**Background**

Contract electronics manufacturers must lacquer chosen areas of assembled circuit boards and keep connectors and test points bare. Hand spraying is slow and exposes staff to solvent. They need an enclosed inline conformal coating machine that stands between other machines in a board line. About 200 machines a year are expected.

**Goals**

- Coat boards 60 to 400 mm wide, up to 400 mm long and 5 kg, with parts up to 80 mm tall on either face.
- Coat both copies in one pass on panels that repeat every 225 mm along the line.
- Spray upright, or at up to 30° from any side.
- Keep the coating's edge within 1 mm of its programmed place.
- Traverse at 700 mm/s or more.
- Carry 0.5 kg of extra equipment at each spray point, besides the spray valve.
- Change board width without tools within one minute.
- Hold at least 8 L of lacquer, and contain a leak of the full supply.
- Flush the nozzles and keep them wet without dismantling.

**Constraints**

- SMEMA signals to both neighbours; transfer height 900 mm; boards arrive from the right. Only 5 mm along each side edge of the board may be touched.
- At most 1,200 mm along the line, 1,500 mm deep and 2,400 mm high. The operator's console may stand in front of the line, outside these limits.
- At most 700 kg, and movable on its own wheels.
- Supply: 230 V single phase, 2,500 W; compressed air at 6 bar.
- Plant extraction: 150 mm duct from above, 550 m³/h. Spraying must be impossible without it.
- Lacquers and thinners are flammable.
- Opening the spray chamber must stop spray and motion within 0.3 s.

# The design

**What the board asks of the machine**

The largest board is 400 x 400 mm. The worst spray point is its trailing edge, approached at 30° from outside. The worst move is a stop from full speed. I choose 800 mm/s and a stop in 0.1 s, so 8 m/s². The moving gantry is estimated at 30 kg, which needs 30 x 8 = 240 N.

**Choosing how the nozzles move**

| Choice | Taken | Alternative | Why the alternative loses |
|---|---|---|---|
| Reach | Gantry over a fixed conveyor | Board table under fixed valves | The conveyor would travel 400 mm along the line and 400 mm across it, and need bridges to both neighbours |
| | | Jointed arm behind the conveyor | A far corner lies about √(200² + 550²) = 585 mm away, so joint error grows over that length |
| Lift and turn | One hollow shaft with a screw nut and a spline nut | Turntable on a vertical slide | One more carriage and guide at the head, with hoses wrapping round the outside |
| Tilt | One motor, both valves linked | A motor for each valve | A second 6 mm cable fills the shaft's bore to 63 %, not 45 % |
| Gantry seats | Loose machined beds on shims | Machining the welded frame | A frame over 1 m long must go on a large mill |

**Frame and gantry**

The frame is 60 x 60 x 6 mm tube. Its top has no cross tie, which leaves the chamber open to the hood. The gantry beams are 60 mm tube too. Under 200 N in the 840 mm between front and middle posts, one sags about 0.02 mm (FL³/48EI).

One ball screw on the right drives the gantry. A 1.27 N·m servo on a 20 mm lead gives 2π x 1.27 x 0.9 / 0.020 = 360 N. X uses the same motor and lead. At 800 mm/s the screws turn at 2,400 rpm. The 695 mm X screw, with a core of about 13 mm, becomes critical near 5,000 rpm.

Driving one side twists the gantry. With the head far left, a stop gives about 240 N x 0.5 m = 120 N·m. The right corner therefore has an 80 mm deep upright, guide blocks 170 mm apart and six M8 screws. At 16 kN each and a friction of 0.15, the screws hold 370 N·m. The full peak thrust of 1,070 N would twist the corner with 535 N·m, so the Y drive's torque limit holds it to 500 N, or 250 N·m.

**Head: lift and turn on one shaft**

The 20 mm shaft has a 14 mm bore for four air tubes, the fluid hose and the tilt cable. They twist on the axis while the tool turns 180° each way.

- **Lift:** 0.64 N·m through a 2:1 belt gives 360 N; shaft, tool and added equipment weigh about 50 N. A 20 mm lead runs back under load, so the motor has a brake.
- **Turn:** with upright valves, the loaded tool has about 0.035 kg·m². Reaching 360°/s in 0.1 s needs 2.2 N·m; the drive is rated at 2.9 N·m. At full tilt about 0.052 kg·m² needs 3.3 N·m, within the 4.3 N·m peak. A stop of X and Y can add about 2.5 N·m, so at full tilt the tool must turn more slowly while they move.

**Two valves, one tilt**

The valves stand 225 mm apart, to suit the panel. A 30 mm crank and a tie link swing both holders alike, up to 35° each way and well short of the linkage's dead centre. The added 0.5 kg at each tip needs 2 x 0.5 x 9.81 x 0.218 x sin 35° = 1.2 N·m. Valves and holders bring this to about 1.6 N·m, and a stop at 8 m/s² adds about 1.9 N·m. If X and Y stop together, it adds √2 x 1.9 = 2.7 N·m, or 4.3 N·m in all for 0.1 s. The reducer is rated at 3.5 N·m and takes peaks of 8.3 N·m.

Play in the link grows at the nozzle by 218/30, about seven times. Each of the link's eyes therefore holds a preloaded pair of ball bearings.

At 30° the tip swings 109 mm, which nearly cancels the valve's 112.5 mm offset. With the nozzle 15 mm above the board, the trailing edge at x = 223 mm needs the shaft at 223 + 8.7 - 3.5 = 228 mm, and its working limit is 240 mm. With the stop 20 mm further right it would need 248 mm, and that edge would get only about 28°.

**Holding a board by 5 mm**

Lengthened chain pins reach 3.3 mm in from the rail's edge line. Clamps and stop come down from above and reach 3.5 mm, so neither stands under the board. The limit below is the collars on the guide rods, 90 mm down.

A stepper with 1.2 N·m on an 18.4 mm sprocket radius pulls 65 N. A 5 kg board at a friction of 0.3 drags 15 N. A second stepper turns two self-locking screws that move the rear rail at 15 mm/s.

**Fluids, vapour and electrics**

The 10 L lacquer tank and 2 L thinner tank stand in a spill tray. A hand selector sends either liquid to both valves, and two cups in front of the conveyor keep the nozzles wet.

The exhaust filter's face is 400 x 250 mm, so air passes it at 0.153 / 0.1 = 1.5 m/s. A Pitot probe just below the port senses the flow itself, so a blocked filter also cuts the spray solenoids and, through the safety relay, the motors. The computer, contactors and all drives but the tilt motor's sit in a rear bay, sealed off from tanks and chamber, that two fans fill with room air.

**Materials and processes at 200 a year**

| Pieces | Material | Process and what it asks |
|---|---|---|
| Frame | S235 | Sawn tube, laser-cut plates, welded; threads tapped in the 6 mm wall |
| Panels, doors, hood, roof | DC01, mostly 2 mm | Laser cut, folded, powder coated; bend radius of one thickness except at the rolled 80 mm corners, reliefs at corners |
| Rail beds | S235 | Milled loose, shimmed level |
| X beam, conveyor rails | 6063 | Extruded, then drilled; constant section |
| Uprights, saddles, head, tool | 6061 | Milled; dowels fit one hole and one slot, so hole spacing can scatter |
| Tilt crank | 7075 | Milled, keyway broached |
| Drip and spill trays, drain spout, guards | Stainless 304 | Laser cut; trays folded and welded; spout sawn from tube |
| Drive sprockets, idler axles | Stainless 303 | Turned; sprocket teeth hobbed, hexagon bores broached |
| Wear strips | Acetal | Sawn profile |
| Stop; cups | Acetal | Milled; turned |
| Windows | Polycarbonate | Routed |
| Interface board | FR4 | Etched and populated |

An X beam from solid would start at 0.802 x 0.086 x 0.080 m, or 15 kg, and end near 4 kg. About 160 m of this profile a year justifies a die.

Bought: motors, reducers, screws, guides, bearings, belts, chains, valves, tanks, drives, switchgear, computer and console electronics.

**Cables, assembly and service**

Lines climb the rear right corner and roll through two drag chains, with bend radii of about 61 and 50 mm, to beam and head. The tilt motor runs on 24 V, so no mains goes down the shaft beside the fluid.

Assembly runs: frame, electrical plate and tanks, deck, conveyor, Y axis, beam, head, tool, panels, console. The beam and tool are built on the bench. Front doors reach the tanks and rear doors the electrics. The filter slides out at the back.

**Check against the brief**

| Target | Verdict |
|---|---|
| Board width 60–400 mm | Met: 50–460 mm |
| Length 400 mm | Met: from the stop, the board spans x = -177 to 223 mm, all within reach |
| Board 5 kg | Met: 65 N pull against 15 N drag |
| Parts 80 mm tall | Met: 90 mm below; upright tips rise 157 mm above |
| Two copies, one pass | Met; on a 400 mm wide panel the rearmost 9 mm needs the tool turned half round |
| 30° from any side | Missed in places: clamps and stop, about 35 mm high, block a nozzle leaning in from outside, and the second nozzle when the bar lies across the line; the rails' 13 mm lips shade the outer 7 mm. Question to the buyer: will more upright spray do beside clamps, stop and lips? |
| Edge within 1 mm | To be tested; the board's play in the rails takes ±0.25 mm |
| 700 mm/s | Met: 800 mm/s |
| 0.5 kg per spray point | Met: at 35°, tilt holds 1.6 of 3.5 N·m, and needs 4.3 of 8.3 N·m peak when X and Y stop together |
| Width change in 1 min | Met: 340 mm / 15 mm/s = 23 s |
| 8 L, leak contained | Volume met: 10 L. Containment missed in part: the spill tray is 70 mm deep and holds 13.9 L round the tanks, where 55 mm would hold 10.9 L, less than both tanks' 12 L. The drip tray in the chamber holds only 3 L, so a spout drains it into the spill tray. But a hose that bursts at the right wall, in its drag chain, or at the tool where this stands over the cups or reaches past the drip tray's rear end or its sides, 208 mm either side of the middle along the line, misses both trays; how a leak there gets back to the spill tray has to be worked out |
| Flushing, wet nozzles | Met: thinner supply and cups; these hold 26 mL each and have no drain, so they are lifted out to empty |
| SMEMA, 900 mm, 5 mm edges | Met: two ports; boards enter from the right at 900 mm; deepest reach over the edge is the chain guard's 4.8 mm |
| 1,200 x 1,500 x 2,400 mm | Met between neighbours: about 1,080 x 1,320 x 2,175 mm, without console and pendant. Missed along the line where an open end needs a tunnel |
| 700 kg, on wheels | Met by estimate: 560 kg on four 300 kg castors |
| 2,500 W | Met: motors 1,100 W and 24 V supply 480 W, before losses |
| Air at 6 bar | Met: the tanks are rated for 6 bar, and the clamps' force is reckoned at 5 bar. As the tanks have no margin over the supply, each has a safety valve set at 6 bar |
| No spray without extraction | Met: the flow switch feeds the spray solenoids and opens below about 410 m³/h. Duct fit missed: the roof's port is 150 mm, but the collar round it is 182 mm inside, so a 150 mm duct needs a reducing ring |
| Flammable liquids | Missed: tanks, gantry and head are earthed, and the flow switch trips the safety relay, which cuts the motors if extraction fails. But these are ordinary motors, and they work in the chamber; the explosion zones have to be worked out and the electrics in them protected or moved, which may add weight at the head |
| Stop within 0.3 s | To be tested: quick stop 0.1 s, torque off at 0.2 s |

Weak spots:

- The hood has no guard lock, so safety rests on the stopping time. It needs one that opens only at standstill. What proves standstill has to be worked out, as an axis whose drive has failed coasts on after its torque is off.
- The 747 x 255 mm board openings need tunnels where no neighbour covers them. These must come with the machine and, as an arm reaches about 850 mm and the tool works close to the walls, they take it past 1,200 mm. Question to the buyer: is there room for this at an open end of the line?
- The turning axis has no brake. With power off, the shaft could sink by turning in the locked screw nut; only drag in the 50:1 drive resists about 0.16 N·m. Its motor needs a spring-applied brake, for which the head cover may have to grow.
- At the top of the lift, the hose loop passes only about 15 mm under the lamps and the exhaust plenum. Its path has to be tried over the full lift and turn before release; if it touches, the shaft's lower stop collar must sit higher.

The model below doesn't have these yet: hood lock, tunnels, turning brake, reducing ring for the duct, containment of the hose beyond the trays, and explosion protection. They must be in it before release.

design.py (build123d, millimetres) builds the pieces and their assembly, and ends with product, the parts list, where each made piece names the folder of its shop programs. Its other words: bodies: what moves as one, the first standing still; joins: how the copies of a body hold; joints: a tree, each at 0 in the pose drawn; stops: copies that meet at the end of a range; loops: pins that close a linkage; couples: gears, screws, belts and cables; cables: drawn only; order: each copy with the way it comes from, and how far; show: about six seconds of the product at work; carries: the load of its use; yearly: how many are made in a year; spec: the ratings, loads, sizes and flows of such a product; drives: what moves each axis; tools: tool points with their payload. Part 1 of 7:

FILE: design.py
"""Inline conformal coating machine: a five-axis gantry with two spray valves over a chain conveyor, in a steel cabinet."""
import functools
import math
from contextlib import contextmanager

from build123d import *


# ---------------------------------------------------------------- sizes: cabinet
WIDTH, DEPTH, HEIGHT, BASE_Z = 1060, 1250, 1880, 140
WALL, CORNER_R, CORNER_FLAT = 58, 80, 10
SHEET, COVER_SHEET, STOUT_SHEET, MAST_SHEET = 2, 1.5, 3, 4  # every bend has an inside radius of one thickness
INNER = WIDTH / 2 - WALL
LIP, LIP_SCREW, FLANGE = 38, 25, 24
PLINTH_Z, FASCIA_Z, VENT_Z = (140, 190), (730, 870), (870, 980)
REAR_RISE, REAR_PANEL_Z = 35, (877, 1758)  # the rear doors stand this much higher
PLINTH_SCREWS, FASCIA_SCREWS, VENT_SCREWS, REAR_PANEL_SCREWS = (16, 34), (30, 126), (25, 85), (45, 440, 835)
ROOF_SCREWS = (-430, 35, 500)
OPENING, OPENING_AT = (747, 255), (-106.5, 904.5)
HATCH, HATCH_AT, HATCH_PITCH, HATCH_EDGE = (734, 331), (-130, 406), 197, 10
FAN_AT, FAN_PITCH, GRILLE, GRILLE_SLATS = (439, 319), 105, 155, 13
SLOTS, SLOT_PITCH, SLOT_FIRST, SLOT_Z, SLOT_SIZE, SLOT_ANGLE = 12, 23.6, 94, 52, (76, 5), 61
RECESS, RECESS_Z, PANEL_FOOT, PANEL_H, PANEL_SLOPE = (844, 90), 67, 18, 100, 15
CONTROLS_Y, STOP_X, ISOLATOR_X, BUTTON_X, BUTTON_PITCH = 46, -349, 329, -281, 49
DOOR, DOOR_DEPTH, DOOR_X, DOOR_Z, PIVOT_X, LATCH_X, DOOR_OPEN = (467, 535), 25, 235.5, 459.5, 453, 50, 117
HOOD_HALF, HOOD_FOOT, SEAM_Y, HINGE_PITCH, HINGE_RISE, HINGE_HOLES, HOOD_OPEN = 469, 982, -475, 406, 6, (35, 34), 80
WINDOW, WINDOW_Z, REAR_WINDOW_Z, PANE, PANE_T, PANE_STUDS = (880, 620), 1400, 1222, (910, 670), 5, (260, 646)
HANDLE_HALF, HANDLE_Z, HANDLE_D, HANDLE_OUT, HANDLE_SCREWS = 268, 1031, 30, 44, (14, 38)
CHEEK, STRUT_TOP, STRUT_FOOT, STRUT_EYE = 6, (-502, 1746), (-568, 1340), 20  # the struts point nearly at the hinge, so the shut hood stays down
ROOF_BOX, ROOF_BOX_H, ROOF_BOX_Y = (146, 234), 57, -69
PORT_Y, PORT_D, COLLAR_D, COLLAR_H = 205, 150, 186, 18
TOWER_AT, TOWER_D, TOWER_LENS, TOWER_LENS_Z = (388, 470), 49, 44, 161
LAMP_Y, LAMP_STUDS, FLOW_STUDS = (-410, -360), 620, 100
PLENUM_W, PLENUM_Y, PLENUM_Z = 440, (100, 150, 335), (-26, -114)  # under the roof; it stays shallow where the hoses pass
FILTER, FILTER_Y, FILTER_T, FILTER_SCREWS, PITOT_Y, PITOT_TAPS = (400, 250), 478, 20, 470, 120, 12  # 550 m3/h pass the mat at 1.5 m/s
POST_MID, HOOK_Z, HOOK_PITCH, PENDANT_Z, PENDANT_OUT = 501, 701, 29, 634, 95
MONITOR, MONITOR_AT, MONITOR_OUT, SPINE_OUT, SPINE_W = (462, 274), (711, 1188), 95, 55, 125
SWIVEL_OUT, MOUNT_HOLES, VESA = 42, (16, 290), 100
PENDANT_WAY_Z, MONITOR_WAY_Z, SPINE_WAY = 600, 1100, -149  # cable ways
TRAY, TRAY_H, TRAY_Z, TRAY_OUT, SHELF_X = (344, 190), 28, 937, 212, (76, 334)

# ---------------------------------------------------------------- sizes: frame
TUBE, TUBE_WALL, TUBE_R = 60, 6, 9
POST_X, POST_Y, MID_POST_Y, TABLE_Z, BEAM_Z = 470, 550, 350, 750, 1300
POST_HOLE, BRACKET_Z, BUFFER_Z, SWITCH_Z, SWITCH_SCREWS = 15, (260, 640, 1200), 1010, 1055, 22
EARTH_Z, DOOR_EARTH, FASCIA_EARTH, HOOD_EARTH, ROOF_EARTH = 700, (115, -14), (446, -14), (380, -520), (380, -435)
MID_POST_HOLES, DECK_SCREW_X, DECK_SCREW_Y = (30, 460), 380, 16
DECK, DECK_T = (876, 1092), 12
DECK_Z, FLOOR_Z = TABLE_Z + DECK_T, BASE_Z + TUBE + SHEET
DECK_WAYS, DECK_WAY_D = [(385, 455), (-385, 455)], 70  # cable ways
SELECTOR_AT, SELECTOR_DROP, SELECTOR_SCREWS = (300, -440), 90, 58  # the fluid selector under the deck
AIR_UNIT_AT, AIR_UNIT_DROP, AIR_UNIT_SCREWS, TANK_EARTHS = (-250, -450), 150, 214, [(110, -200), (-110, -200)]  # just inside the front door
SEAL_W, SEAL_T, SEAL_GAP, LEDGE_Z, SILL_Y = 15, 5, 3.5, 729, 557  # the seals round the electrical bay
FOOT_PLATE_T, FOOT_D, CASTOR_IN, CASTOR_PITCH = 15, 148, 146, (72, 50)  # a wheel swivels in a radius of 67 and clears the raised foot by 5

# ---------------------------------------------------------------- sizes: gantry
Y_RANGE, X_RANGE, Z_RANGE, TILT_RANGE = (-135, 380), (-194, 306), (-110, 80), (-35, 35)  # the slides from buffer to buffer
OVERTRAVEL, LIMIT_LEAD, FLAG_W, HOME_IN = 10, 5, 22, 46  # the working travel ends 10 before each stop and the limit sensor trips 5 before it
SHAFT_X, SHAFT_Y, AXIS_Z, R_ANGLE = -56, -258, 1450, 26
Y_RAIL, Y_RAIL_SHIFT, Y_RAIL_PITCH, Y_RAIL_SCREWS = 820, 60, 120, 7  # the left rail lies forward and the right one back; every second hole
BED_W, BED_T, BED_SHOULDER, SHIM_T, SHIM_PITCH, SHIMS, SHIM_HOLES = 42, 10, 2, 2, 155, 6, 28
SADDLE_T, SADDLE_END, Y_BLOCK_PITCH, Y_BLOCK_H, Y_BLOCK_HOLES = 12, 23, 84, 28, 26
LEG_X, LEG_SCREWS, UPRIGHT_T, UPRIGHT_END, UPRIGHT_SCREWS = (452, 505), (464, 493), 25, 245, (260, 340)
DRIVE_LEG, DRIVE_SADDLE_T, DRIVE_BLOCK_PITCH, DRIVE_SCREW_PITCH, DRIVE_RIB = 80, 20, 170, 28, 10  # the driven corner takes the gantry's yaw
BEAM_Y, BEAM_X, BEAM_H, BEAM_BACK, BEAM_FRONT, BEAM_WEB = -157, (-424, 378), 86, 22, 58, 24
X_RAIL, X_RAIL_MID, X_RAIL_PITCH, X_RAIL_SCREWS, X_RAIL_GAUGE = 625, -17.5, 100, 7, 49  # every fourth hole of the rail
X_BLOCKS, X_BLOCK_H, X_BLOCK_HOLES, CARRIAGE_X, CARRIAGE_H = (-52, 16), 13, 20, (-125, 40), 61
SCREW_D, SCREW_LEAD, SCREW_H, SUPPORT_AT, COUPLING_AT, MOTOR_FACE = 16, 20, 25, 300, 57.5, 88  # ends to suit BK12 and BF12
Y_SCREW_X, Y_SCREW_L, X_SCREW_L, RISER_T, BUFFER_L = 415, 590, 695, 12, 10
SCREW_KEY_AT, COUPLING_CLAMPS = 47, [(11, -11.5), (11, 11.5)]
Y_SENSOR_X, X_FLAG_X, TRAY_SCREW_X, MAST_SCREWS = 506, -60, 300, (436, 452)
JUNCTION_AT = (-375, 26)
GANTRY_EARTH, HEAD_EARTH = (410, 0), (-97, 28)
SHELF_Z, MAST_Z, ARM_Z, TRACK_X, TRACK_Y, TRACK_H, TRACK_SCREWS = 1500, 1650, 1620, 501, -104.5, 26, 39  # drag chains
UPRIGHT_Y = BEAM_Y + BEAM_BACK + UPRIGHT_T / 2
DRIVE_SADDLE_Y = UPRIGHT_Y + (DRIVE_LEG - UPRIGHT_T) / 2
BED_Z = BEAM_Z + SHIM_T + BED_T
MID_X, MID_Y = SHAFT_X + sum(X_RANGE) / 2, UPRIGHT_Y + sum(Y_RANGE) / 2  # the fixed ends of the drag chains lie at mid-travel

# ---------------------------------------------------------------- sizes: head, from the shaft's axis at the beam's middle
HOUSING_W, HOUSING_Y, HOUSING_Z, HOUSING_SCREWS = 80, (-36, 40), (-56, 52), (66, 53)
TOP_PLATE_T, BOTTOM_PLATE_T, MOTOR_POCKET, PLATE_SCREWS, PLATE_BACK = 16, 12, 6, (64, 58), 48
HEAD_X, HEAD_FRONT, HEAD_TOP, HEAD_SKIRT, HEAD_BOTTOM = -116, -108, 104, -84, -96
SHAFT_D, SHAFT_BORE, SHAFT_Z, NUT_SEAT, WIPER_D, WIPER_H, COLLAR_W, COLLAR_SCREW = 20, 14, (1218, 1700), 56, 40, 10, 14, (14.5, 7)
BELT_CENTRES, BELT_PITCH, BELT_W, SMALL_TEETH, LARGE_TEETH, PULLEY_RISE, PULLEY_W, TAKE_UP = 72, 3, 9, 30, 60, 18, 14, 2  # HTD 3M
GAUGES, REGULATORS, HEAD_FITTINGS = [(-65, 48), (-65, -31)], [(-72, 58), (-72, -20)], [(-103 + 16 * k, 24) for k in range(4)]
MANIFOLD_AT, HEAD_WAY, HEAD_WAY_D, BARB_END = (2, 30), (-66, 79), 32, 13

# ---------------------------------------------------------------- sizes: tool, from the shaft's axis at the height of the tilt pivots
PIVOT_Z, VALVE_PITCH, CRANK_R, TILT_DRIVE_X = 1205, 225, 30, -68
BAR_L, BAR_Y, BAR_Z = 255, (-33, -19), (-16, 21)
HUB_W, HUB_Z, HUB_BACK, HUB_SCREW_PITCH, HUB_CLAMPS = 38, (-9, 44), 24, 27, [(16.5, 21), (16.5, 36)]
HOLDER_W, HOLDER_T, HOLDER_Y, HOLDER_Z, VALVE_DROP, PIVOT_L = 30, 10, -35.1, (-135, 23), 119, 30
VALVE_W, VALVE_HOLES, VALVE_PORT, NOZZLE_DROP = 22, 12.7, 57, 99
VALVE_WAYS = {"fluid": (0, -9), "air": (3, -19)}  # offset of each passage, height of its port
TILT_BRACKET_T, TILT_BRACKET_SCREWS, LINK_Y, LINK_T, LINK_H = 18, (58, 16), -33.3, 10, 16
LINK_FLANGE, LINK_SEAT, LINK_SHIM, LINK_SCREW_L, TEE_AT = 0.8, 3.2, 1, 16, (52, 0)  # two bearings MF126 in each eye of the link
LINK_STACK = LINK_T + 2 * (LINK_FLANGE + LINK_SHIM)
AIR_TUBE, FLUID_TUBE, TILT_CABLE = 3, 4, 6  # four, one and one of these fill 45 % of the shaft's bore

# ---------------------------------------------------------------- sizes: conveyor; across a rail they count from the board's edge
TRANSFER_Z, FRONT_EDGE, REAR_EDGE, WIDTH_RANGE = 900, -335, 125, (-410 - OVERTRAVEL, OVERTRAVEL)
RAIL_L, RAIL_Y, RAIL_Z, RAIL_SLOT_Z = 1080, (17, 48), (-45, 13), -8
GUIDE_T, GUIDE_Z, LEAD_IN, WORK_PLAY = 3.5, 0.3, (15, 3), 0.5  # a lip of each rail guides the board's edge; SMEMA lead-in
PIN_REACH, GUARD_Y, GUARD_T, FINGER_Y = 3.3, -4.8, 1, (-3.5, -0.5)  # all keep within the 5 mm free edge of SMEMA
CHAIN_PITCH, CHAIN_TEETH, CHAIN_H, CHAIN_W, CHAIN_Y, ROLLER_D = 9.525, 12, 9, 12.4, 9, 5.08  # ANSI 35
IDLER_X, IDLER_Z, SNUB_X, STRIP_SCREWS, STRIP_SCREW_Z = 512, -20.2, 25, (-425, -140, 140, 425), -22
ECCENTRIC_D, ECCENTRIC_L, ECCENTRIC_FLANGE, THROW = 14, 15, 18, 3  # the idlers' axles tension the chains
STAND_X, STAND_T, STAND_PITCH, STAND_SCREWS, STAND_FOOT, ROD_Z = 310, 20, 70, (-25, 5), 108, 796
END_BLOCK_Y, END_BLOCK_T, ROD_D, HEX_AF = 215, 35, 16, 12
CLAMP_X, CLAMP_W, FINGER_W, JAW_Z, JAW_GAP, BOARD_STOP_W, AIR_STROKE, CYLINDER_HOLES = -80, 100, 28, (30, 39), 5.3, 36, 5, 12
BOARD_STOP_X, BOARD_SENSORS, SENSOR_Y, SENSOR_Z, HANGER_Y, HANGER_HOLES = -195, (-465, -130, 465), -15, -104, 29, 14
BELT_OUT, BELT_GUARD_Y, BELT_GUARD_H, TENSIONER_AT, TENSIONER_D = 17.05, FRONT_EDGE - 78, 74, (204, 7), 22  # the width belt
WORK, WORK_T, WORK_X, WORK_RUN = (350, REAR_EDGE - FRONT_EDGE - WORK_PLAY), 1.6, 245, (-970, 490)  # a board on its way in from the right
CUP_Y, CUP_Z, CUP_D = -430, 922, 40
DRIP_TRAY, SPILL_TRAY, TRAY_SHEET = (538, 416, 14), (680, 380, 70), 1
DRIP_TRAY_Y, DRAIN_Y, DRAIN_D, DRAIN_L = -68, -230, 22, 470  # the drip tray drains between the tanks
DRAINS = [(DRAIN_Y - DRIP_TRAY_Y, 0)]
CHAIN_R = CHAIN_PITCH / 2 / math.sin(math.pi / CHAIN_TEETH)

# ---------------------------------------------------------------- sizes: electrical plate as seen from the rear
PLATE, PLATE_T, PLATE_Z = (940, 485), 4, 445
SERVO_DRIVES, STEP_DRIVES = [(-330 + 60 * k, 125) for k in range(4)], [(-92, 125), (-50, 125)]
SUPPLY_AT, COMPUTER_AT, MAINS_FILTER_AT, BOARD_AT, DIN_AT = (70, 125), (275, 125), (-80, -135), (-280, -135), (230, -135)
DUCT_Y, EARTH_AT, BOND_AT, PLATE_WAY, ISOLATOR_WAY = -10, (400, -210), (435, -165), (-410, -200), (-410, 205)
DUCT_PITCH, DUCT_SLOT = 700, 7
BOARD, BOARD_HOLES, BOARD_RISE = (160, 100), (150, 90), 8
BOARD_PLUGS = {"inputs": (-37.5, 40), "spray": (16, 40), "guarded": (36.5, 40), "lamps": (58.5, 40), "field supply": (-73, -12), "brake": (73, 0),
               "supply": (58, -42), "interlock": (22, -43), "card": (-8, -32), "upstream": (-61, -42), "downstream": (-43, -42)}
MAINS_GLAND, AIR_GLAND, LINE_GLANDS = (-364, 470), (300, 250), [(250, 470), (200, 470)]

# ---------------------------------------------------------------- standard faces
PITCH = {3: 0.5, 4: 0.7, 5: 0.8, 6: 1, 8: 1.25, 20: 2.5}
CLEAR = {3: 3.4, 4: 4.5, 5: 5.5, 6: 6.6, 8: 9}
CLINCH = {3: 4.2, 4: 5.4, 5: 6.4}  # holes of clinch nuts and standoffs
DOWEL_D, DOWEL_L, DOWEL_DEPTH, WASHER_T = 4, 12, 7.5, 0.7
DOWEL_RUN, DOWEL_PLAY, BEAM_DOWEL_PLAY = 1, 0.03, 0.1  # a dowel's room along and across its slot; the uprights have more, as they stand on their rails when the beam goes on
COUNTERBORE = {3: 6.5, 4: 8, 5: 9.5, 6: 11, 8: 14}
SERVO_60, SERVO_40 = dict(pilot=50, circle=70), dict(pilot=30, circle=46)
GEARHEAD = dict(pilot=22, circle=34)
NEMA_23 = dict(pilot=38.1, pitch=47.14)
KEYWAY = (3, 5.4)  # DIN 6885 on a shaft of 8: width, and depth from the axis
BALL_NUT = dict(pilot=28, circle=38)  # DIN 69051 flange

WHITE, GREY, BLUE, DARK = "#f1f2f3 paint", "#5d5d5b paint", "#1f58a8 paint", "#333333 paint"
ALUMINIUM, STAINLESS, BLACK = "aluminium", "stainless steel", "black plastic"


# ================================================================ patterns
def grid(dx, dy, at=(0, 0), nx=2, ny=2):
    return [(at[0] + dx * (i - (nx - 1) / 2), at[1] + dy * (j - (ny - 1) / 2)) for i in range(nx) for j in range(ny)]


def row(pitch, count=2, at=(0, 0)):
    return grid(pitch, 0, at, count, 1)


def column(pitch, count=2, at=(0, 0)):
    return grid(0, pitch, at, 1, count)


def circle(d, at=(0, 0), angles=(45, 135, 225, 315)):
    return [(at[0] + d / 2 * math.cos(math.radians(a)), at[1] + d / 2 * math.sin(math.radians(a))) for a in angles]


def both(half):
    return (-half, half)


def limits(flag, travel):
    """Where the two limit sensors lie; each trips when the edge of the flag reaches its middle."""
    return [flag + end + side * (FLAG_W / 2 - LIMIT_LEAD) for side, end in zip((-1, 1), travel)]


def home_and_limits(flag, travel):
    low, high = limits(flag, travel)
    return [low, low + HOME_IN, high]


def mirrored(corners):
    """A whole outline from its right half."""
    return corners + [(-c[0], *c[1:]) for c in reversed(corners) if c[0]]


CENTRE = [(0, 0)]
HATCH_SCREWS = grid(HATCH_PITCH, HATCH[1] - 2 * HATCH_EDGE, nx=4) + row(HATCH[0] - 2 * HATCH_EDGE)
HINGE_X = [x for x, _ in row(HINGE_PITCH, 3)]
HINGE_SCREW_X = [x for mid in HINGE_X for x, _ in row(HINGE_HOLES[0], at=(mid, 0))]
BUTTONS = [(BUTTON_X + k * BUTTON_PITCH, CONTROLS_Y) for k in range(5)]
TOWER_SCREWS = circle(44, angles=(30, 150, 270))
ROOF_STUDS = [s for y in LAMP_Y for s in row(LAMP_STUDS, at=(0, y))]
FILTER_Z = PLENUM_Z[1] + SHEET + FILTER_T / 2
AIR_BRACKET_SCREWS = row(160, at=(0, 28))
DECK_SCREWS = [(x, y) for x in both(DECK_SCREW_X) for y in (DECK_SCREW_Y - POST_Y, DECK_SCREW_Y, POST_Y - DECK_SCREW_Y)]
BELT_GUARD_SCREWS = row(400, at=(0, BELT_GUARD_Y - 16))
STAND_END, WIDTH_SENSORS = 95, limits(REAR_EDGE + RAIL_Y[0] + STAND_T / 2, WIDTH_RANGE)  # the rear sensor is also the home
WIDTH_SENSOR_X = STAND_X + STAND_END + SHEET / 2
TRAY_SCREWS, SHELF_SCREWS = grid(90, 80, (0, 25)), column(120, at=(140, 0))
NUT_SCREWS = circle(BALL_NUT["circle"], angles=(0, 45, 135, 180))
FIXED_SCREWS, FLOATING_SCREWS, BRACKET_SCREWS = grid(13, 46, (12.5, 0)), column(46, at=(-10, 0)), column(50, at=(55, 0))
END_SCREWS, STRIP_ENDS = row(2 * BEAM_WEB, at=(0, -12)), (BEAM_X[0] - 4, BEAM_X[1] + 5)
Y_SENSORS, X_SENSORS = home_and_limits(DRIVE_SADDLE_Y - DRIVE_BLOCK_PITCH / 2, Y_RANGE), home_and_limits(SHAFT_X + X_FLAG_X, X_RANGE)
BED_SCREWS = grid(SHIM_HOLES, SHIM_PITCH, ny=SHIMS)
FRONT_COVER_SCREWS = grid(66, 72, (0, -2))
SKIRT_SCREWS, COVER_SCREWS = row(50, at=(5, HOUSING_Z[0] - 6)), row(30, at=(0, HOUSING_Z[1] + 8))
BELT_COVER_SCREWS, X_FLAG_SCREWS = row(120, at=(-36, HOUSING_Z[0] - 6)), row(10, at=(X_FLAG_X, HOUSING_Z[0] - 6))
RAIL_SCREWS = [(side * (STAND_X + x), RAIL_Y[0] + STAND_T / 2) for side in (-1, 1) for x in STAND_SCREWS]
SNUB_Z = IDLER_Z - 2 * CHAIN_R
MULLION_SCREWS = [(0, TUBE / 2), (0, TABLE_Z - BASE_Z - TUBE / 2)]
BOARD_SCREWS = grid(BOARD_HOLES[0] / 2, BOARD_HOLES[1], BOARD_AT, nx=3)
Y_BLOCK_SCREWS, DRIVE_BLOCK_SCREWS = ([s for at in column(pitch) for s in grid(Y_BLOCK_HOLES, Y_BLOCK_HOLES, at)] for pitch in (Y_BLOCK_PITCH, DRIVE_BLOCK_PITCH))
FOOT_SCREWS = [(x - POST_X, 0) for x in LEG_SCREWS]
DRIVE_FOOT_SCREWS = [s for at in FOOT_SCREWS for s in column(DRIVE_SCREW_PITCH, 3, at)]
LEG_DOWELS, DRIVE_DOWELS = (column(pitch, at=(sum(LEG_SCREWS) / 2 - POST_X, 0)) for pitch in (14, 66))
X_RAIL_HOLES = grid(X_RAIL_PITCH, X_RAIL_GAUGE, (X_RAIL_MID, 0), X_RAIL_SCREWS)
BEAM_SCREWS = [s for x in UPRIGHT_SCREWS for s in grid(2 * x, 2 * BEAM_WEB)]
BEAM_DOWELS, HOUSING_DOWELS = grid(560, 2 * BEAM_WEB), column(HOUSING_SCREWS[1])
HUB_DOWELS, TILT_DOWELS = row(HUB_SCREW_PITCH, at=(0, 14)), row(TILT_BRACKET_SCREWS[0])
LIP_ENDS, STRIP_FIXINGS = row(75, at=(0, BEAM_FRONT - 5)), [s for x in STRIP_ENDS for s in column(30, at=(x, 0))]

# ================================================================ features; each works on the part that is being built
WAY = {"X": Vector(1, 0, 0), "Y": Vector(0, 1, 0), "Z": Vector(0, 0, 1)}
CUT = Mode.SUBTRACT
PIECES, THREADS = {}, []


def across(axis, level):
    """The sketch plane square to an axis. Its coordinates are (y, z) for X, (x, z) for Y and (x, y) for Z."""
    return {"X": Plane.YZ.offset(level), "Y": Plane.XZ.offset(-level), "Z": Plane.XY.offset(level)}[axis]


def point(axis, level, spot):
    return across(axis, level).from_local_coords(spot)


def prism(axis, span, corners, mode=Mode.ADD):
    """Extrudes an outline; a third number rounds that corner."""
    with BuildSketch(across(axis, span[0])) as sketch:
        with BuildLine():
            Polyline([c[:2] for c in corners], close=True)
        make_face()
        for radius in sorted({c[2] for c in corners if len(c) > 2}):
            spots = [c[:2] for c in corners if c[2:] == (radius,)]
            fillet([v for v in sketch.vertices() if any(math.dist((v.X, v.Y), s) < 1e-4 for s in spots)], radius)
    extrude(sketch.sketch, span[1] - span[0], dir=WAY[axis], mode=mode)


def pads(axis, span, size, spots=CENTRE, r=0, mode=Mode.ADD):
    """Extrudes a rectangle at each spot."""
    with BuildSketch(across(axis, span[0])) as sketch:
        with Locations(*spots):
            RectangleRounded(*size, r) if r else Rectangle(*size)
    extrude(sketch.sketch, span[1] - span[0], dir=WAY[axis], mode=mode)


def block(x, y, z, mode=Mode.ADD):
    with Locations((sum(x) / 2, sum(y) / 2, sum(z) / 2)):
        Box(*(abs(b - a) for a, b in (x, y, z)), mode=mode)


def rods(axis, span, d, spots=CENTRE, mode=Mode.ADD):
    with BuildSketch(across(axis, span[0])) as sketch:
        with Locations(*spots):
            Circle(d / 2)
    extrude(sketch.sketch, span[1] - span[0], dir=WAY[axis], mode=mode)


def hexagon(axis, span, flats, spots=CENTRE, mode=Mode.ADD):
    with BuildSketch(across(axis, span[0])) as sketch:
        with Locations(*spots):
            RegularPolygon(flats / 2, 6, major_radius=False)
    extrude(sketch.sketch, span[1] - span[0], dir=WAY[axis], mode=mode)


def turned(profile, axis="Z", spots=CENTRE, mode=Mode.ADD):
    """Revolves a profile of (diameter, level) about the axis through each spot."""
    with BuildSketch(Plane.XZ) as sketch:
        with BuildLine():
            Polyline([(d / 2, level) for d, level in profile], close=True)
        make_face()
    solid = revolve(sketch.sketch, Axis.Z, mode=Mode.PRIVATE)
    with Locations(*[Plane(point(axis, 0, spot), z_dir=WAY[axis]) for spot in spots]):
        add(solid, mode=mode)


def holes(axis, span, d, spots=CENTRE):
    """Plain holes; a hole that is tapped through has the thread's major diameter."""
    rods(axis, span, d, spots, CUT)


def tapped(axis, span, d, spots=CENTRE):
    """Blind threads from the mouth to the thread's end; the core hole runs on three pitches and ends in the drill's point."""
    (mouth, end), core = span, round(d - PITCH[d], 1)
    way = math.copysign(1, end - mouth)
    floor = end + way * 3 * PITCH[d]
    turned([(0, mouth), (d, mouth), (d, end), (core, end), (core, floor), (0, floor + way * 0.3 * core)], axis, spots, CUT)


def slots(span, d, spots, angle):
    """Upright slots in which a motor slides to tension its belt"""
    with BuildSketch(across("Z", span[0])) as sketch:
        with Locations(*spots):
            SlotCenterToCenter(TAKE_UP, d, rotation=angle)
    extrude(sketch.sketch, span[1] - span[0], dir=WAY["Z"], mode=CUT)


def counterbored(axis, span, size, spots, seat):
    """Clearance holes for cap screws whose heads bear at the level seat."""
    turned([(0, span[0]), (COUNTERBORE[size], span[0]), (COUNTERBORE[size], seat), (CLEAR[size], seat), (CLEAR[size], span[1]), (0, span[1])], axis, spots, CUT)


def seats(axis, span, d, spots=CENTRE, lead=0.5):
    """H7 bores with a lead-in at the mouth."""
    mouth, end = span
    turned([(0, mouth), (d + 2 * lead, mouth), (d, mouth + math.copysign(lead, end - mouth)), (d, end), (0, end)], axis, spots, CUT)


def dowel_holes(axis, level, way, spots):
    """Blind reamed holes for dowels"""
    end = level + way * DOWEL_DEPTH
    turned([(0, level), (DOWEL_D, level), (DOWEL_D, end), (0, end + way * 0.3 * DOWEL_D)], axis, spots, CUT)


def hole_and_slot(axis, level, way, pair, play=DOWEL_PLAY):
    """Takes two dowels that stand in another piece: a reamed hole locates, and a slot that points at it clocks"""
    hole, slot = (Vector(spot) for spot in pair)
    dowel_holes(axis, level, way, pair[:1])
    with BuildSketch(across(axis, level)) as sketch:
        SlotCenterPoint(slot, slot + (hole - slot).normalized() * DOWEL_RUN / 2, DOWEL_D + play)
    extrude(sketch.sketch, way * DOWEL_DEPTH, dir=WAY[axis], mode=CUT)


def threads(axis, span, d, spots=CENTRE, male=False, pitch=None):
    """Threads of a bought part, which are listed with it."""
    rods(axis, span, d, spots, Mode.ADD if male else CUT)
    THREADS.extend({"male": male, "d": d, "pitch": pitch or PITCH[d], "from": list(point(axis, span[0], s)), "to": list(point(axis, span[1], s))} for s in spots)


def fold(axis, span, path, t=SHEET):
    """Bent sheet that lies to the left of path; a third number at a corner is a rolled inside radius."""
    spots = [Vector(*p[:2]) for p in path]
    normals = [Vector(a.Y - b.Y, b.X - a.X).normalized() for a, b in zip(spots, spots[1:])]
    near, far = [], []
    for k, spot in enumerate(spots):
        before, after = normals[max(k - 1, 0)], normals[min(k, len(normals) - 1)]
        other = spot + (before + after) * (t / (1 + before.dot(after)))
        r, turn = (path[k][2:] or (t,))[0], before.cross(after).Z
        radii = [(), ()] if abs(turn) < 1e-9 else [(r + t,), (r,)] if turn > 0 else [(r,), (r + t,)]
        near.append((spot.X, spot.Y, *radii[0]))
        far.append((other.X, other.Y, *radii[1]))
    prism(axis, span, near + far[::-1])


def pan(x, y, ends, sides, t=SHEET, gap=0.3):
    """A face at z = 0 with four flanges folded down: ends at the two x, sides at the two y, and closed corners with a relief."""
    for axis, along, (a, b), depths in (("Y", y, x, ends), ("X", x, y, sides)):
        fold(axis, (along[0] + 2 * t, along[1] - 2 * t), [(b, -depths[1]), (b, 0), (a, 0), (a, -depths[0])], t)
        wide = (along[0] + t + gap, along[1] - t - gap)
        for wall, depth in zip(((a, a + t), (b - t, b)), depths):
            block(*((wall, wide) if axis == "Y" else (wide, wall)), (-depth, -3 * t))


def band(axis, span, wheels, inside, outside):
    """A closed belt or chain round wheels (u, v, radius), listed anticlockwise; a negative radius lies outside the loop."""
    with BuildSketch(across(axis, span[0])) as sketch:
        for grow, mode in ((outside, Mode.ADD), (inside, CUT)):
            runs = free_runs([(u, v, r + grow) for u, v, r in wheels])
            with BuildLine():
                for (a, b), (c, _) in zip(runs, runs[1:] + runs[:1]):
                    Line(a, b)
                    TangentArc(b, c, tangent=b - a)
            make_face(mode=mode)
    extrude(sketch.sketch, span[1] - span[0], dir=WAY[axis])


def free_runs(wheels):
    """The straight runs of a loop from each wheel to the next."""
    runs = []
    for (*a, ra), (*b, rb) in zip(wheels, wheels[1:] + wheels[:1]):
        a, b = Vector(*a), Vector(*b)
        out = (b - a).normalized().rotate(Axis.Z, -math.degrees(math.acos((ra - rb) / (b - a).length)))
        runs.append((a + out * ra, b + out * rb))
    return runs


def piece(entry):
    """Lists a piece under its function's name, and builds it once."""
    def listed(function):
        folder = function.__name__.removeprefix("make_")
        PIECES[folder.replace("_", " ").capitalize()] = entry
        if "bought" not in entry:
            entry["folder"] = folder

        @functools.cache
        @functools.wraps(function)
        def build():
            THREADS.clear()
            part = function()
            if THREADS:
                entry["threads"] = list(THREADS)
            return part
        return build
    return listed


def made(material, finish):
    return piece({"material": material, "finish": finish})


def bought(name, finish, grams, **more):
    return piece({"bought": name, "finish": finish, "grams": grams, **more})


S235, DC01, GALVANISED = "mild steel S235", "steel DC01", "galvanised steel DX51D"
AL6061, AL6063, SS304 = "aluminium 6061-T6", "aluminium 6063-T6", "stainless steel 304"
SKIN = (0, -SHEET)  # panels are drawn as seen from outside, with their face at z = 0


# ================================================================ frame
def tube(axis, span, size=(TUBE, TUBE), wall=TUBE_WALL, r=TUBE_R):
    with BuildSketch(across(axis, span[0])) as section:
        RectangleRounded(*size, r)
        RectangleRounded(size[0] - 2 * wall, size[1] - 2 * wall, r - wall, mode=CUT)
    extrude(section.sketch, span[1] - span[0], dir=WAY[axis])


NEAR_WALL, FAR_WALL = (-TUBE / 2, TUBE_WALL - TUBE / 2), (TUBE / 2, TUBE / 2 - TUBE_WALL)


@made(S235, DARK)
def make_post():
    with BuildPart() as post:
        tube("Z", (0, BEAM_Z - TUBE - BASE_Z))
        holes("Y", NEAR_WALL, 6, [(x, z - BASE_Z) for x in both(POST_HOLE) for z in (*BRACKET_Z, EARTH_Z, BUFFER_Z, *[SWITCH_Z + z for z in both(SWITCH_SCREWS / 2)])])
    return post.part


@made(S235, DARK)
def make_mid_post():
    with BuildPart() as post:
        tube("Z", (0, BEAM_Z - TUBE - TABLE_Z))
        holes("Y", FAR_WALL, 6, [(x, z) for x in both(POST_HOLE) for z in MID_POST_HOLES])
    return post.part


@made(S235, DARK)
def make_side_rail():
    with BuildPart() as rail:
        tube("Y", both(POST_Y - TUBE / 2))
        holes("Z", NEAR_WALL, 6.6)  # vent for welding
    return rail.part


@made(S235, DARK)
def make_cross_rail():
    with BuildPart() as rail:
        tube("X", both(POST_X - TUBE / 2))
        holes("Z", FAR_WALL, 6, row(2 * DECK_SCREW_X, at=(0, DECK_SCREW_Y)))
        holes("Y", NEAR_WALL, 6)
    return rail.part


@made(S235, DARK)
def make_gantry_beam():
    with BuildPart() as beam:
        tube("Y", both(POST_Y + TUBE / 2))
        holes("Z", FAR_WALL, 5, [(x, y + Y_RAIL_SHIFT) for x, y in BED_SCREWS])
    return beam.part


@made(S235, DARK)
def make_mullion():  # the doors shut on it and their latches reach behind it
    with BuildPart() as mullion:
        tube("Y", (0, TABLE_Z - BASE_Z), (40, 20), 2, 3)
        holes("Z", (10, 8), 12, MULLION_SCREWS)
        holes("Z", (-10, -8), CLEAR[6], MULLION_SCREWS)
    return mullion.part


@made(S235, DARK)
def make_gusset():
    with BuildPart() as gusset:
        prism("X", both(3), [(10, 0), (0, -10), (0, -80), (5, -80), (120, -5), (120, 0)])
    return gusset.part


@made(S235, GREY)
def make_foot_plate():
    with BuildPart() as plate:
        pads("Z", (0, -FOOT_PLATE_T), (96, CASTOR_IN + 105), [(0, CASTOR_IN / 2 - 10)], r=6)
        holes("Z", (0, -FOOT_PLATE_T), 20)
        holes("Z", (0, -FOOT_PLATE_T), 8, grid(*CASTOR_PITCH, (0, CASTOR_IN)))
    return plate.part


def bed_holes(top):
    holes("Z", (0, BED_T), 4, column(Y_RAIL_PITCH, Y_RAIL_SCREWS))
    counterbored("Z", (top, 0), 5, BED_SCREWS, BED_T - 5.5)


@made(SS304, STAINLESS)
def make_bed_shim():  # the nominal pack; each is made up in steps of 0.05 until both beds lie in one plane
    with BuildPart() as shim:
        pads("Z", (0, SHIM_T), (BED_W, 40), r=2)
        holes("Z", (0, SHIM_T), CLEAR[5], row(SHIM_HOLES))
    return shim.part


@made(S235, "blackened steel")
def make_rail_bed():  # its rail is set parallel by running the gantry along it
    with BuildPart() as bed:
        pads("Z", (0, BED_T), (BED_W, Y_RAIL))
        bed_holes(BED_T)
    return bed.part


@made(S235, "blackened steel")
def make_drive_bed():  # carries the Y screw, its sensors and the right rail, which lies against a shoulder
    screw_x, support_y = Y_SCREW_X - POST_X, SUPPORT_AT - Y_RAIL_SHIFT
    with BuildPart() as bed:
        block((screw_x - 35, 45), both(Y_RAIL / 2), (0, BED_T))
        block((7.5, BED_W / 2), both(Y_RAIL / 2), (BED_T, BED_T + BED_SHOULDER))
        bed_holes(BED_T + BED_SHOULDER)
        holes("Z", (0, BED_T), 6, [(screw_x + v, support_y + u) for u, v in FIXED_SCREWS + BRACKET_SCREWS])
        holes("Z", (0, BED_T), 6, [(screw_x + v, support_y - Y_SCREW_L + u) for u, v in FLOATING_SCREWS])
        holes("Z", (0, BED_T), 3, [(Y_SENSOR_X - POST_X, y - Y_RAIL_SHIFT) for y in Y_SENSORS])
    return bed.part


@made(S235, DARK)
def make_strut_lug():
    rise = STRUT_FOOT[1] - BEAM_Z
    with BuildPart() as lug:
        prism("X", both(CHEEK / 2), [(-12, -rise), (30, -rise), (10, 12, 8), (-12, 12, 8)])
        holes("X", both(CHEEK / 2), 6)
    return lug.part


@made(S235, GREY)
def make_deck():
    feet = [(side * STAND_X + x, y) for side in (-1, 1) for x in both(STAND_FOOT) for y in (FRONT_EDGE - RAIL_Y[0] - STAND_T / 2, END_BLOCK_Y + END_BLOCK_T / 2)]
    with BuildPart() as deck:
        pads("Z", (0, DECK_T), DECK, r=6)
        holes("Z", (0, DECK_T), CLEAR[6], DECK_SCREWS)
        holes("Z", (0, DECK_T), 6, feet + BELT_GUARD_SCREWS + row(200, at=(0, CUP_Y - 55)) + row(SELECTOR_SCREWS, at=SELECTOR_AT))  # stands, belt guard and selector
        holes("Z", (0, DECK_T), 6, [(AIR_UNIT_AT[0] + x, AIR_UNIT_AT[1] + y) for x, y in AIR_BRACKET_SCREWS] + TANK_EARTHS)
        holes("Z", (0, DECK_T), 3, [(WIDTH_SENSOR_X, y) for y in WIDTH_SENSORS])
        holes("Z", (0, DECK_T), DECK_WAY_D, DECK_WAYS)
        holes("Z", (0, DECK_T), DRAIN_D + 4, [(0, DRAIN_Y)])
    return deck.part


@made(GALVANISED, "zinc steel")
def make_floor_sheet():
    with BuildPart() as floor:
        pads("Z", SKIN, DECK, r=6)
        holes("Z", SKIN, CLEAR[6], DECK_SCREWS)
        holes("Z", SKIN, 16.3, [MAINS_GLAND, AIR_GLAND, *LINE_GLANDS])
    return floor.part


FOOT = "levelling foot M20 x 150, base 148, with rubber pad"


@bought(FOOT, "#77756f paint", 1500, material=S235)
def make_foot():
    with BuildPart() as foot:
        turned([(0, 9), (FOOT_D, 9), (FOOT_D, 21), (FOOT_D - 6, 24), (100, 27), (70, 41), (34, 45), (0, 45)])
        hexagon("Z", (45, 55), 24)
        threads("Z", (55, 190), 20, male=True)
    return foot.part


@bought(FOOT, "black rubber", 180, material="rubber NBR")
def make_foot_pad():
    with BuildPart() as pad:
        turned([(0, 0), (FOOT_D - 4, 0), (FOOT_D, 2), (FOOT_D, 9), (0, 9)])
    return pad.part


CASTOR, CASTOR_AXLE = "low swivel castor, wheel 70 x 44, 300 kg", (28, -69)


@bought(CASTOR, DARK, 650, material=S235)
def make_castor_fork():
    with BuildPart() as fork:
        pads("Z", (0, -4), (92, 70), r=8)
        holes("Z", (0, -4), CLEAR[8], grid(*CASTOR_PITCH))
        rods("Z", (-4, -20), 52)
        prism("X", both(27), [(-15, -20), (15, -20), (15, -38), (44, -58, 6), (44, -84, 14), (10, -84, 14), (-15, -40)])
        block(both(22.5), (-20, 50), (-25, -90), CUT)
        rods("X", both(30), 12, [CASTOR_AXLE])
    return fork.part


@bought(CASTOR, BLACK, 190, material="PA6")
def make_castor_wheel():
    with BuildPart() as wheel:
        rods("X", both(22), 70)
        fillet(wheel.edges().filter_by(GeomType.CIRCLE), 5)
        holes("X", both(22), 12.2)
    return wheel.part


# ================================================================ side walls
FRONT_LIP_NUTS = [(LIP_SCREW - DEPTH / 2, z0 + z) for z0, screws in ((BASE_Z, PLINTH_SCREWS), (FASCIA_Z[0], FASCIA_SCREWS), (VENT_Z[0], VENT_SCREWS)) for z in screws]
REAR_LIP_NUTS = [(DEPTH / 2 - LIP_SCREW, z0 + z) for z0, screws in ((BASE_Z + REAR_RISE, PLINTH_SCREWS), (FASCIA_Z[0] + REAR_RISE, VENT_SCREWS), (REAR_PANEL_Z[0], REAR_PANEL_SCREWS)) for z in screws]
TOP_LIP_NUTS = [(y, HEIGHT - LIP_SCREW) for y in ROOF_SCREWS]


def side_wall():
    """The right wall as seen from outside: x runs to the rear, y is the height over the floor."""
    half, bend, flat = DEPTH / 2, 2 * SHEET, CORNER_R + CORNER_FLAT
    low, short = HEIGHT - flat, half - flat
    prism("Z", SKIN, mirrored([
        (half - bend, BASE_Z + bend), (half - bend, low), (half - 6, low), (half - 6, low + SHEET), (half - SHEET, low + SHEET),
        (half - SHEET, HEIGHT - SHEET, CORNER_R - SHEET),
        (short + SHEET, HEIGHT - SHEET), (short + SHEET, HEIGHT - 6), (short, HEIGHT - 6), (short, HEIGHT - bend)]))
    fold("Y", (BASE_Z + bend, low), [(half - LIP, -WALL), (half, -WALL), (half, 0), (-half, 0), (-half, -WALL), (LIP - half, -WALL)])
    fold("X", both(short), [(HEIGHT - LIP, -WALL), (HEIGHT, -WALL), (HEIGHT, 0), (low, 0)])
    fold("X", both(half - LIP - SHEET), [(BASE_Z + LIP, 0), (BASE_Z, 0), (BASE_Z, -FLANGE)])
    pads("Z", SKIN, (SHEET, 12), row(DEPTH - 2 * LIP - SHEET, at=(0, BASE_Z)), mode=CUT)  # bend reliefs
    pads("Z", SKIN, OPENING, [OPENING_AT], 15, CUT)
    pads("Z", SKIN, (HATCH[0] + 3, HATCH[1] + 3), [HATCH_AT], 11.5, CUT)
    holes("Z", SKIN, 116, [FAN_AT])
    holes("Z", SKIN, CLEAR[4], grid(FAN_PITCH, FAN_PITCH, FAN_AT))
    holes("Z", (-WALL, SHEET - WALL), CLINCH[4], FRONT_LIP_NUTS + REAR_LIP_NUTS + TOP_LIP_NUTS)
    holes("X", (-half, SHEET - half), CLINCH[5], column(HOOK_PITCH, at=(HOOK_Z, -WALL / 2)))  # the pendant may hang on either wall


@made(DC01, WHITE)
def make_right_wall():
    with BuildPart() as wall:
        side_wall()
        holes("X", (-DEPTH / 2, SHEET - DEPTH / 2), CLINCH[5], grid(*MOUNT_HOLES[::-1], (MONITOR_AT[1], -WALL / 2)))  # clinch nuts of the console
        holes("X", (-DEPTH / 2, SHEET - DEPTH / 2), 16.3, [(MONITOR_WAY_Z, -WALL / 2)])
    return wall.part


@made(DC01, WHITE)
def make_left_wall():
    with BuildPart() as wall:
        side_wall()
        holes("X", (-DEPTH / 2, SHEET - DEPTH / 2), 16.3, [(PENDANT_WAY_Z, -WALL / 2)])
        mirror(about=Plane.YZ, mode=Mode.REPLACE)
    return wall.part


@made(DC01, WHITE)
def make_wall_corner():
    with BuildPart() as corner:
        fold("Z", (0, -WALL), [(CORNER_R, -CORNER_FLAT), (CORNER_R, CORNER_R, CORNER_R - SHEET), (-CORNER_FLAT, CORNER_R)])
    return corner.part


@made(DC01, WHITE)
def make_wall_bracket():
    reach = WIDTH / 2 - SHEET - POST_X + POST_HOLE
    with BuildPart() as bracket:
        fold("Y", both(20), [(reach, -35), (reach, STOUT_SHEET), (-12, STOUT_SHEET)], STOUT_SHEET)
        holes("Z", (0, STOUT_SHEET), CLEAR[6])
    return bracket.part


@made(DC01, WHITE)
def make_hatch_frame():
    with BuildPart() as frame:
        pads("Z", SKIN, (HATCH[0] + 40, HATCH[1] + 40), r=10)
        pads("Z", SKIN, (HATCH[0] - 40, HATCH[1] - 40), r=10, mode=CUT)
        holes("Z", SKIN, CLINCH[3], HATCH_SCREWS)
    return frame.part


@made(DC01, WHITE)
def make_hatch():
    with BuildPart() as hatch:
        pads("Z", SKIN, HATCH, r=10)
        holes("Z", SKIN, CLEAR[3], HATCH_SCREWS)
    return hatch.part


@made(DC01, WHITE)
def make_cable_shelf():  # the Y drag chain rolls on it
    with BuildPart() as shelf:
        fold("X", (-330, 400), [(25, 0), (0, 0), (0, -54), (16, -54)])
        holes("Y", (0, SHEET), CLEAR[3], column(TRACK_SCREWS, at=(MID_Y, TRACK_X + SHEET - WIDTH / 2)))
    return shelf.part


@bought("fan filter grille 155 x 155 with brass inserts", "#e9eaec plastic", 110, material="ABS", inside=BLACK)
def make_fan_grille():
    with BuildPart() as grille:
        pads("Z", (0, 7), (GRILLE, GRILLE), r=2)
        pads("Z", (0, 7), (GRILLE - 8, 4), column(11.4, GRILLE_SLATS), mode=CUT)
        rods("Z", (0, 6), 9, grid(FAN_PITCH, FAN_PITCH))
        threads("Z", (0, 5), 4, grid(FAN_PITCH, FAN_PITCH))
    return grille.part

@bought("fan 120 x 25, 24 V 4 W", BLACK, 160)
def make_fan():  # both blow room air into the electrical bay and keep it above the chamber's pressure; it leaves behind the rear plinth
    with BuildPart() as fan:
        pads("Z", (0, -25), (120, 120), r=5)
        holes("Z", (0, -25), 115)
        counterbored("Z", (-25, 0), 4, grid(FAN_PITCH, FAN_PITCH), -4)
        rods("Z", (-2, -25), 42)
        block(both(59), both(3), (-22, -25))
        with PolarLocations(37, 7):
            with Locations((0, 0, -11)):
                Box(36, 22, 1.5, rotation=(35, 0, 0))
    return fan.part


# ================================================================ front and rear
def strip(height, screws):
    """A folded strip that is screwed between the lips of the walls; y counts from its lower edge."""
    pan(both(INNER), (0, height), (LIP - SHEET,) * 2, (FLANGE,) * 2)
    for side in (-1, 1):
        holes("X", (side * INNER, side * (INNER - SHEET)), CLEAR[4], [(y, -LIP_SCREW) for y in screws])


def pivot_holes(span):
    holes("Y", span, 8, row(2 * PIVOT_X, at=(0, -DOOR_DEPTH / 2)))  # for the door bushes


def window(height):
    pads("Z", SKIN, WINDOW, [(0, height)], 3, CUT)
    holes("Z", SKIN, 4, grid(*PANE_STUDS, (0, height), nx=4))  # flush studs under the paint


@made(DC01, BLUE)
def make_plinth():
    height = PLINTH_Z[1] - PLINTH_Z[0]
    with BuildPart() as plinth:
        strip(height, PLINTH_SCREWS)
        pivot_holes((height, height - SHEET))
    return plinth.part


@made(DC01, BLUE)
def make_rear_plinth():
    height = PLINTH_Z[1] - PLINTH_Z[0] + REAR_RISE
    with BuildPart() as plinth:
        strip(height, [y + REAR_RISE for y in PLINTH_SCREWS])
        pivot_holes((height, height - SHEET))
    return plinth.part


@made(DC01, BLUE)
def make_fascia():
    height = FASCIA_Z[1] - FASCIA_Z[0]
    with BuildPart() as fascia:
        strip(height, FASCIA_SCREWS)
        pivot_holes((0, SHEET))
        pads("Z", SKIN, RECESS, [(0, RECESS_Z)], 12, CUT)
        holes("Y", (height, height - SHEET), 6, [FASCIA_EARTH])
    return fascia.part


PANEL_SIN, PANEL_COS = math.sin(math.radians(PANEL_SLOPE)), math.cos(math.radians(PANEL_SLOPE))
PANEL_HALF = RECESS[0] / 2 + SHEET


@made(DC01, BLUE)
def make_control_panel():
    back = PANEL_H * PANEL_SIN
    with BuildPart() as panel:
        fold("X", both(PANEL_HALF), [(PANEL_H - back * PANEL_SIN, back * PANEL_COS), (PANEL_H, 0), (0, 0)])
        holes("Z", SKIN, 16.2, BUTTONS)
        holes("Z", SKIN, 22.3, [(STOP_X, CONTROLS_Y), (ISOLATOR_X, CONTROLS_Y)])  # IEC 60947 panel holes
    return panel.part


@made(DC01, BLUE)
def make_panel_cheek():
    top, back = PANEL_H * PANEL_COS + 5, PANEL_H * PANEL_SIN + 6
    with BuildPart() as cheek:
        prism("X", both(SHEET / 2), [(0, 0), (0, -5), (top, -back, 2), (top, 0)])
    return cheek.part


@made(DC01, GREY)
def make_vent_strip():
    with BuildPart() as vent:
        strip(VENT_Z[1] - VENT_Z[0], VENT_SCREWS)
        pivot_holes((0, SHEET))
        with BuildSketch():
            with Locations(*[(-SLOT_FIRST - k * SLOT_PITCH, SLOT_Z) for k in range(SLOTS)]):
                SlotOverall(*SLOT_SIZE, rotation=SLOT_ANGLE)
            mirror(about=Plane.YZ)
        extrude(amount=SHEET, both=True, mode=CUT)
    return vent.part


@made(DC01, GREY)
def make_rear_panel():
    with BuildPart() as panel:
        strip(REAR_PANEL_Z[1] - REAR_PANEL_Z[0], REAR_PANEL_SCREWS)
        window(REAR_WINDOW_Z - REAR_PANEL_Z[0])
    return panel.part


@made(DC01, GREY)
def make_door():
    with BuildPart() as door:
        pan(both(DOOR[0] / 2), both(DOOR[1] / 2), (DOOR_DEPTH,) * 2, (DOOR_DEPTH,) * 2)
        pads("Z", SKIN, (24.4, 70.4), [(LATCH_X - DOOR_X, 0)], 1, CUT)
        holes("Z", SKIN, CLEAR[4], column(96, at=(LATCH_X - DOOR_X, 0)))
        holes("Y", both(DOOR[1] / 2), 6.2, [(PIVOT_X - DOOR_X, -DOOR_DEPTH / 2)])
        holes("Y", both(DOOR[1] / 2), 6, [DOOR_EARTH])  # the upper one takes the earth stud
    return door.part


@made(S235, "steel")
def make_door_pin():
    with BuildPart() as pin:
        turned([(0, -5), (5, -5), (6, -4.5), (6, 0), (10, 0), (10, 1), (5.9, 1), (5.9, 8.5), (4.9, 9), (0, 9)])
    return pin.part


LATCH, LATCH_GRIP = "flush cabinet latch 30 x 116, quarter turn with detent", 46


@bought(LATCH, "#9a968a paint", 140, material="zinc")
def make_latch():
    with BuildPart() as latch:
        pads("Z", (0, 5.5), (30, 116), r=2)
        chamfer(latch.edges().group_by(Axis.Z)[-1], 1)
        pads("Z", (0, -18), (24, 70), r=1)
        rods("Z", (-18, -LATCH_GRIP), 18)
        holes("Z", (-LATCH_GRIP, 0), 8.1)
        holes("Z", (0, 5.5), 12.1)
        threads("Z", (0, 4.6), 4, column(96))
    return latch.part


@bought(LATCH, "#9a968a paint", 40, material=S235)
def make_latch_cam():
    with BuildPart() as cam:
        rods("Z", (0.05, 5.5), 12)
        rods("Z", (0.05, -LATCH_GRIP - 3.1), 8)
        pads("Z", (-LATCH_GRIP - 0.1, -LATCH_GRIP - 3.1), (18, 52), [(0, 17)], 4)
        pads("Z", (5.5, 3), (1.2, 8), mode=CUT)
    return cam.part


# ================================================================ roof and hood
@made(DC01, GREY)
def make_roof():
    front, back, skirt = SEAM_Y + 1, DEPTH / 2, REAR_PANEL_Z[1] + SHEET - HEIGHT
    flanged = (front + 8, back - CORNER_R - CORNER_FLAT)
    with BuildPart() as roof:
        fold("X", both(INNER), [(back, skirt), (back, 0, CORNER_R - SHEET), (front, 0), (front, -FLANGE)])
        for side in (-1, 1):
            block((side * INNER, side * (INNER - 6)), (front, flanged[1] + SHEET), (0, -FLANGE), CUT)  # bend reliefs
        fold("Y", flanged, [(INNER, SHEET - LIP), (INNER, 0), (-INNER, 0), (-INNER, SHEET - LIP)])
        holes("X", both(INNER), CLEAR[4], [(y, -LIP_SCREW) for y in ROOF_SCREWS])
        holes("Z", SKIN, CLEAR[5], [(x, SEAM_Y + HINGE_HOLES[1] / 2) for x in HINGE_SCREW_X])
        holes("Z", SKIN, PORT_D, [(0, PORT_Y)])
        pads("Z", SKIN, (ROOF_BOX[0] - 30, ROOF_BOX[1] - 30), [(0, ROOF_BOX_Y)], 8, CUT)
        holes("Z", SKIN, 12, [TOWER_AT])
        holes("Z", SKIN, CLEAR[4], [(TOWER_AT[0] + x, TOWER_AT[1] + y) for x, y in TOWER_SCREWS])
        holes("Z", SKIN, 4, ROOF_STUDS)  # flush studs under the paint
        holes("Z", SKIN, 6, [ROOF_EARTH])
        pads("Y", (back, back - SHEET), (PLENUM_W, FILTER_T + 1), [(0, FILTER_Z)], 0.5, CUT)  # the filter slides in from behind
        holes("Y", (back, back - SHEET), CLINCH[4], row(FILTER_SCREWS, at=(0, FILTER_Z)))
    return roof.part


@made(DC01, GREY)
def make_roof_box():
    with BuildPart() as box:
        pan(both(ROOF_BOX[0] / 2), both(ROOF_BOX[1] / 2), (ROOF_BOX_H,) * 2, (ROOF_BOX_H,) * 2, COVER_SHEET)
        holes("Z", (0, -COVER_SHEET), 4, column(FLOW_STUDS))  # flush studs under the paint
    return box.part


@made(DC01, GREY)
def make_exhaust_collar():
    with BuildPart() as collar:
        rods("Z", (0, COLLAR_H), COLLAR_D)
        holes("Z", (0, COLLAR_H), COLLAR_D - 2 * SHEET)
    return collar.part


@made(S235, GREY)
def make_hinge_bar():  # takes the hinge screws under the roof and the hood
    with BuildPart() as bar:
        pads("Z", (0, -6), (900, 18))
        holes("Z", (0, -6), 5, [(x, 0) for x in HINGE_SCREW_X])
    return bar.part


HOOD_BACK = -(DEPTH / 2 + SEAM_Y - 1)


@made(DC01, GREY)
def make_hood():
    with BuildPart() as hood:
        fold("X", both(HOOD_HALF), [(HEIGHT, HOOD_BACK), (HEIGHT, 0, CORNER_R - SHEET), (HOOD_FOOT, 0), (HOOD_FOOT, -FLANGE)])
        window(WINDOW_Z)
        holes("Y", (HEIGHT, HEIGHT - SHEET), CLEAR[5], [(x, HINGE_HOLES[1] / 2 - DEPTH / 2 - SEAM_Y) for x in HINGE_SCREW_X])
        holes("Y", (HEIGHT, HEIGHT - SHEET), 6, [(HOOD_EARTH[0], -DEPTH / 2 - HOOD_EARTH[1])])  # flush earth stud
        holes("Z", SKIN, CLEAR[6], [(side * (HANDLE_HALF + x), HANDLE_Z) for side in (-1, 1) for x in HANDLE_SCREWS])
    return hood.part


@made(S235, GREY)
def make_hood_cheek():
    foot, top, deep = HOOD_FOOT + SHEET, HEIGHT - SHEET, -135
    with BuildPart() as cheek:
        prism("X", both(CHEEK / 2), [(foot, -SHEET, 3), (top, -SHEET, CORNER_R - SHEET), (top, deep), (STRUT_TOP[1] - 14, deep, 8), (STRUT_TOP[1] - 50, -25, 20), (foot, -25)])
        holes("X", both(CHEEK / 2), 6, [(STRUT_TOP[1], -DEPTH / 2 - STRUT_TOP[0])])
    return cheek.part


@made("PC", "clear")
def make_pane():
    with BuildPart() as pane:
        pads("Z", (0, -PANE_T), PANE, r=6)
        holes("Z", (0, -PANE_T), 6.5, grid(*PANE_STUDS, nx=4))
    return pane.part


PIECES["Rear pane"] = {**PIECES["Pane"], "finish": "#0b1630 plastic"}


@made(DC01, DARK)
def make_pane_strip():
    with BuildPart() as clamp:
        pads("Z", SKIN, (PANE[0] - 20, 20), r=3)
        holes("Z", SKIN, CLEAR[4], row(PANE_STUDS[0], 4))
    return clamp.part


@made(AL6061, "#8f8c82 paint")
def make_handle_block():
    with BuildPart() as end:
        prism("Y", both(21), [(0, 0), (52, 0), (42, 36, 30), (42, 65, 8), (0, 65, 2)])
        seats("X", (0, 16), HANDLE_D + 0.2, [(0, HANDLE_OUT)])
        tapped("Z", (0, 12), 6, [(x, 0) for x in HANDLE_SCREWS])
    return end.part


@made(SS304, STAINLESS)
def make_handle_bar():
    with BuildPart() as bar:
        rods("X", both(HANDLE_HALF + 15.8), HANDLE_D)
        holes("X", both(HANDLE_HALF + 15.8), HANDLE_D - 3)
    return bar.part


HINGE = "zinc hinge 62 x 54, four holes for M5"


def hinge_leaf():
    """About the hinge's axis, with the leaf toward +y."""
    pads("Z", (-HINGE_RISE, -1), (62, 26), [(0, 14)], 4)
    rods("X", both(31), 11.6)
    holes("Z", (-HINGE_RISE, 0), CLEAR[5], row(HINGE_HOLES[0], at=(0, HINGE_HOLES[1] / 2)))


@bought(HINGE, DARK, 55, material="zinc")
def make_roof_leaf():
    with BuildPart() as leaf:
        hinge_leaf()
        block(both(15.1), both(8), both(7), CUT)
        rods("X", both(16), 6)
    return leaf.part


@bought(HINGE, DARK, 50, material="zinc")
def make_hood_leaf():
    with BuildPart() as leaf:
        hinge_leaf()
        pads("Z", both(7), (20, 16), row(50), mode=CUT)
        holes("X", both(16), 6.1)
    return leaf.part


def strut_length(angle):
    arm = Vector(STRUT_TOP[0] - SEAM_Y, STRUT_TOP[1] - HEIGHT - HINGE_RISE).rotate(Axis.Z, -angle)
    return (Vector(SEAM_Y, HEIGHT + HINGE_RISE) + arm - Vector(*STRUT_FOOT)).length


STRUT, STRUT_SHUT, STRUT_STROKE = "gas spring 8/18, stroke 140, 300 N", strut_length(0), strut_length(HOOD_OPEN) - strut_length(0)
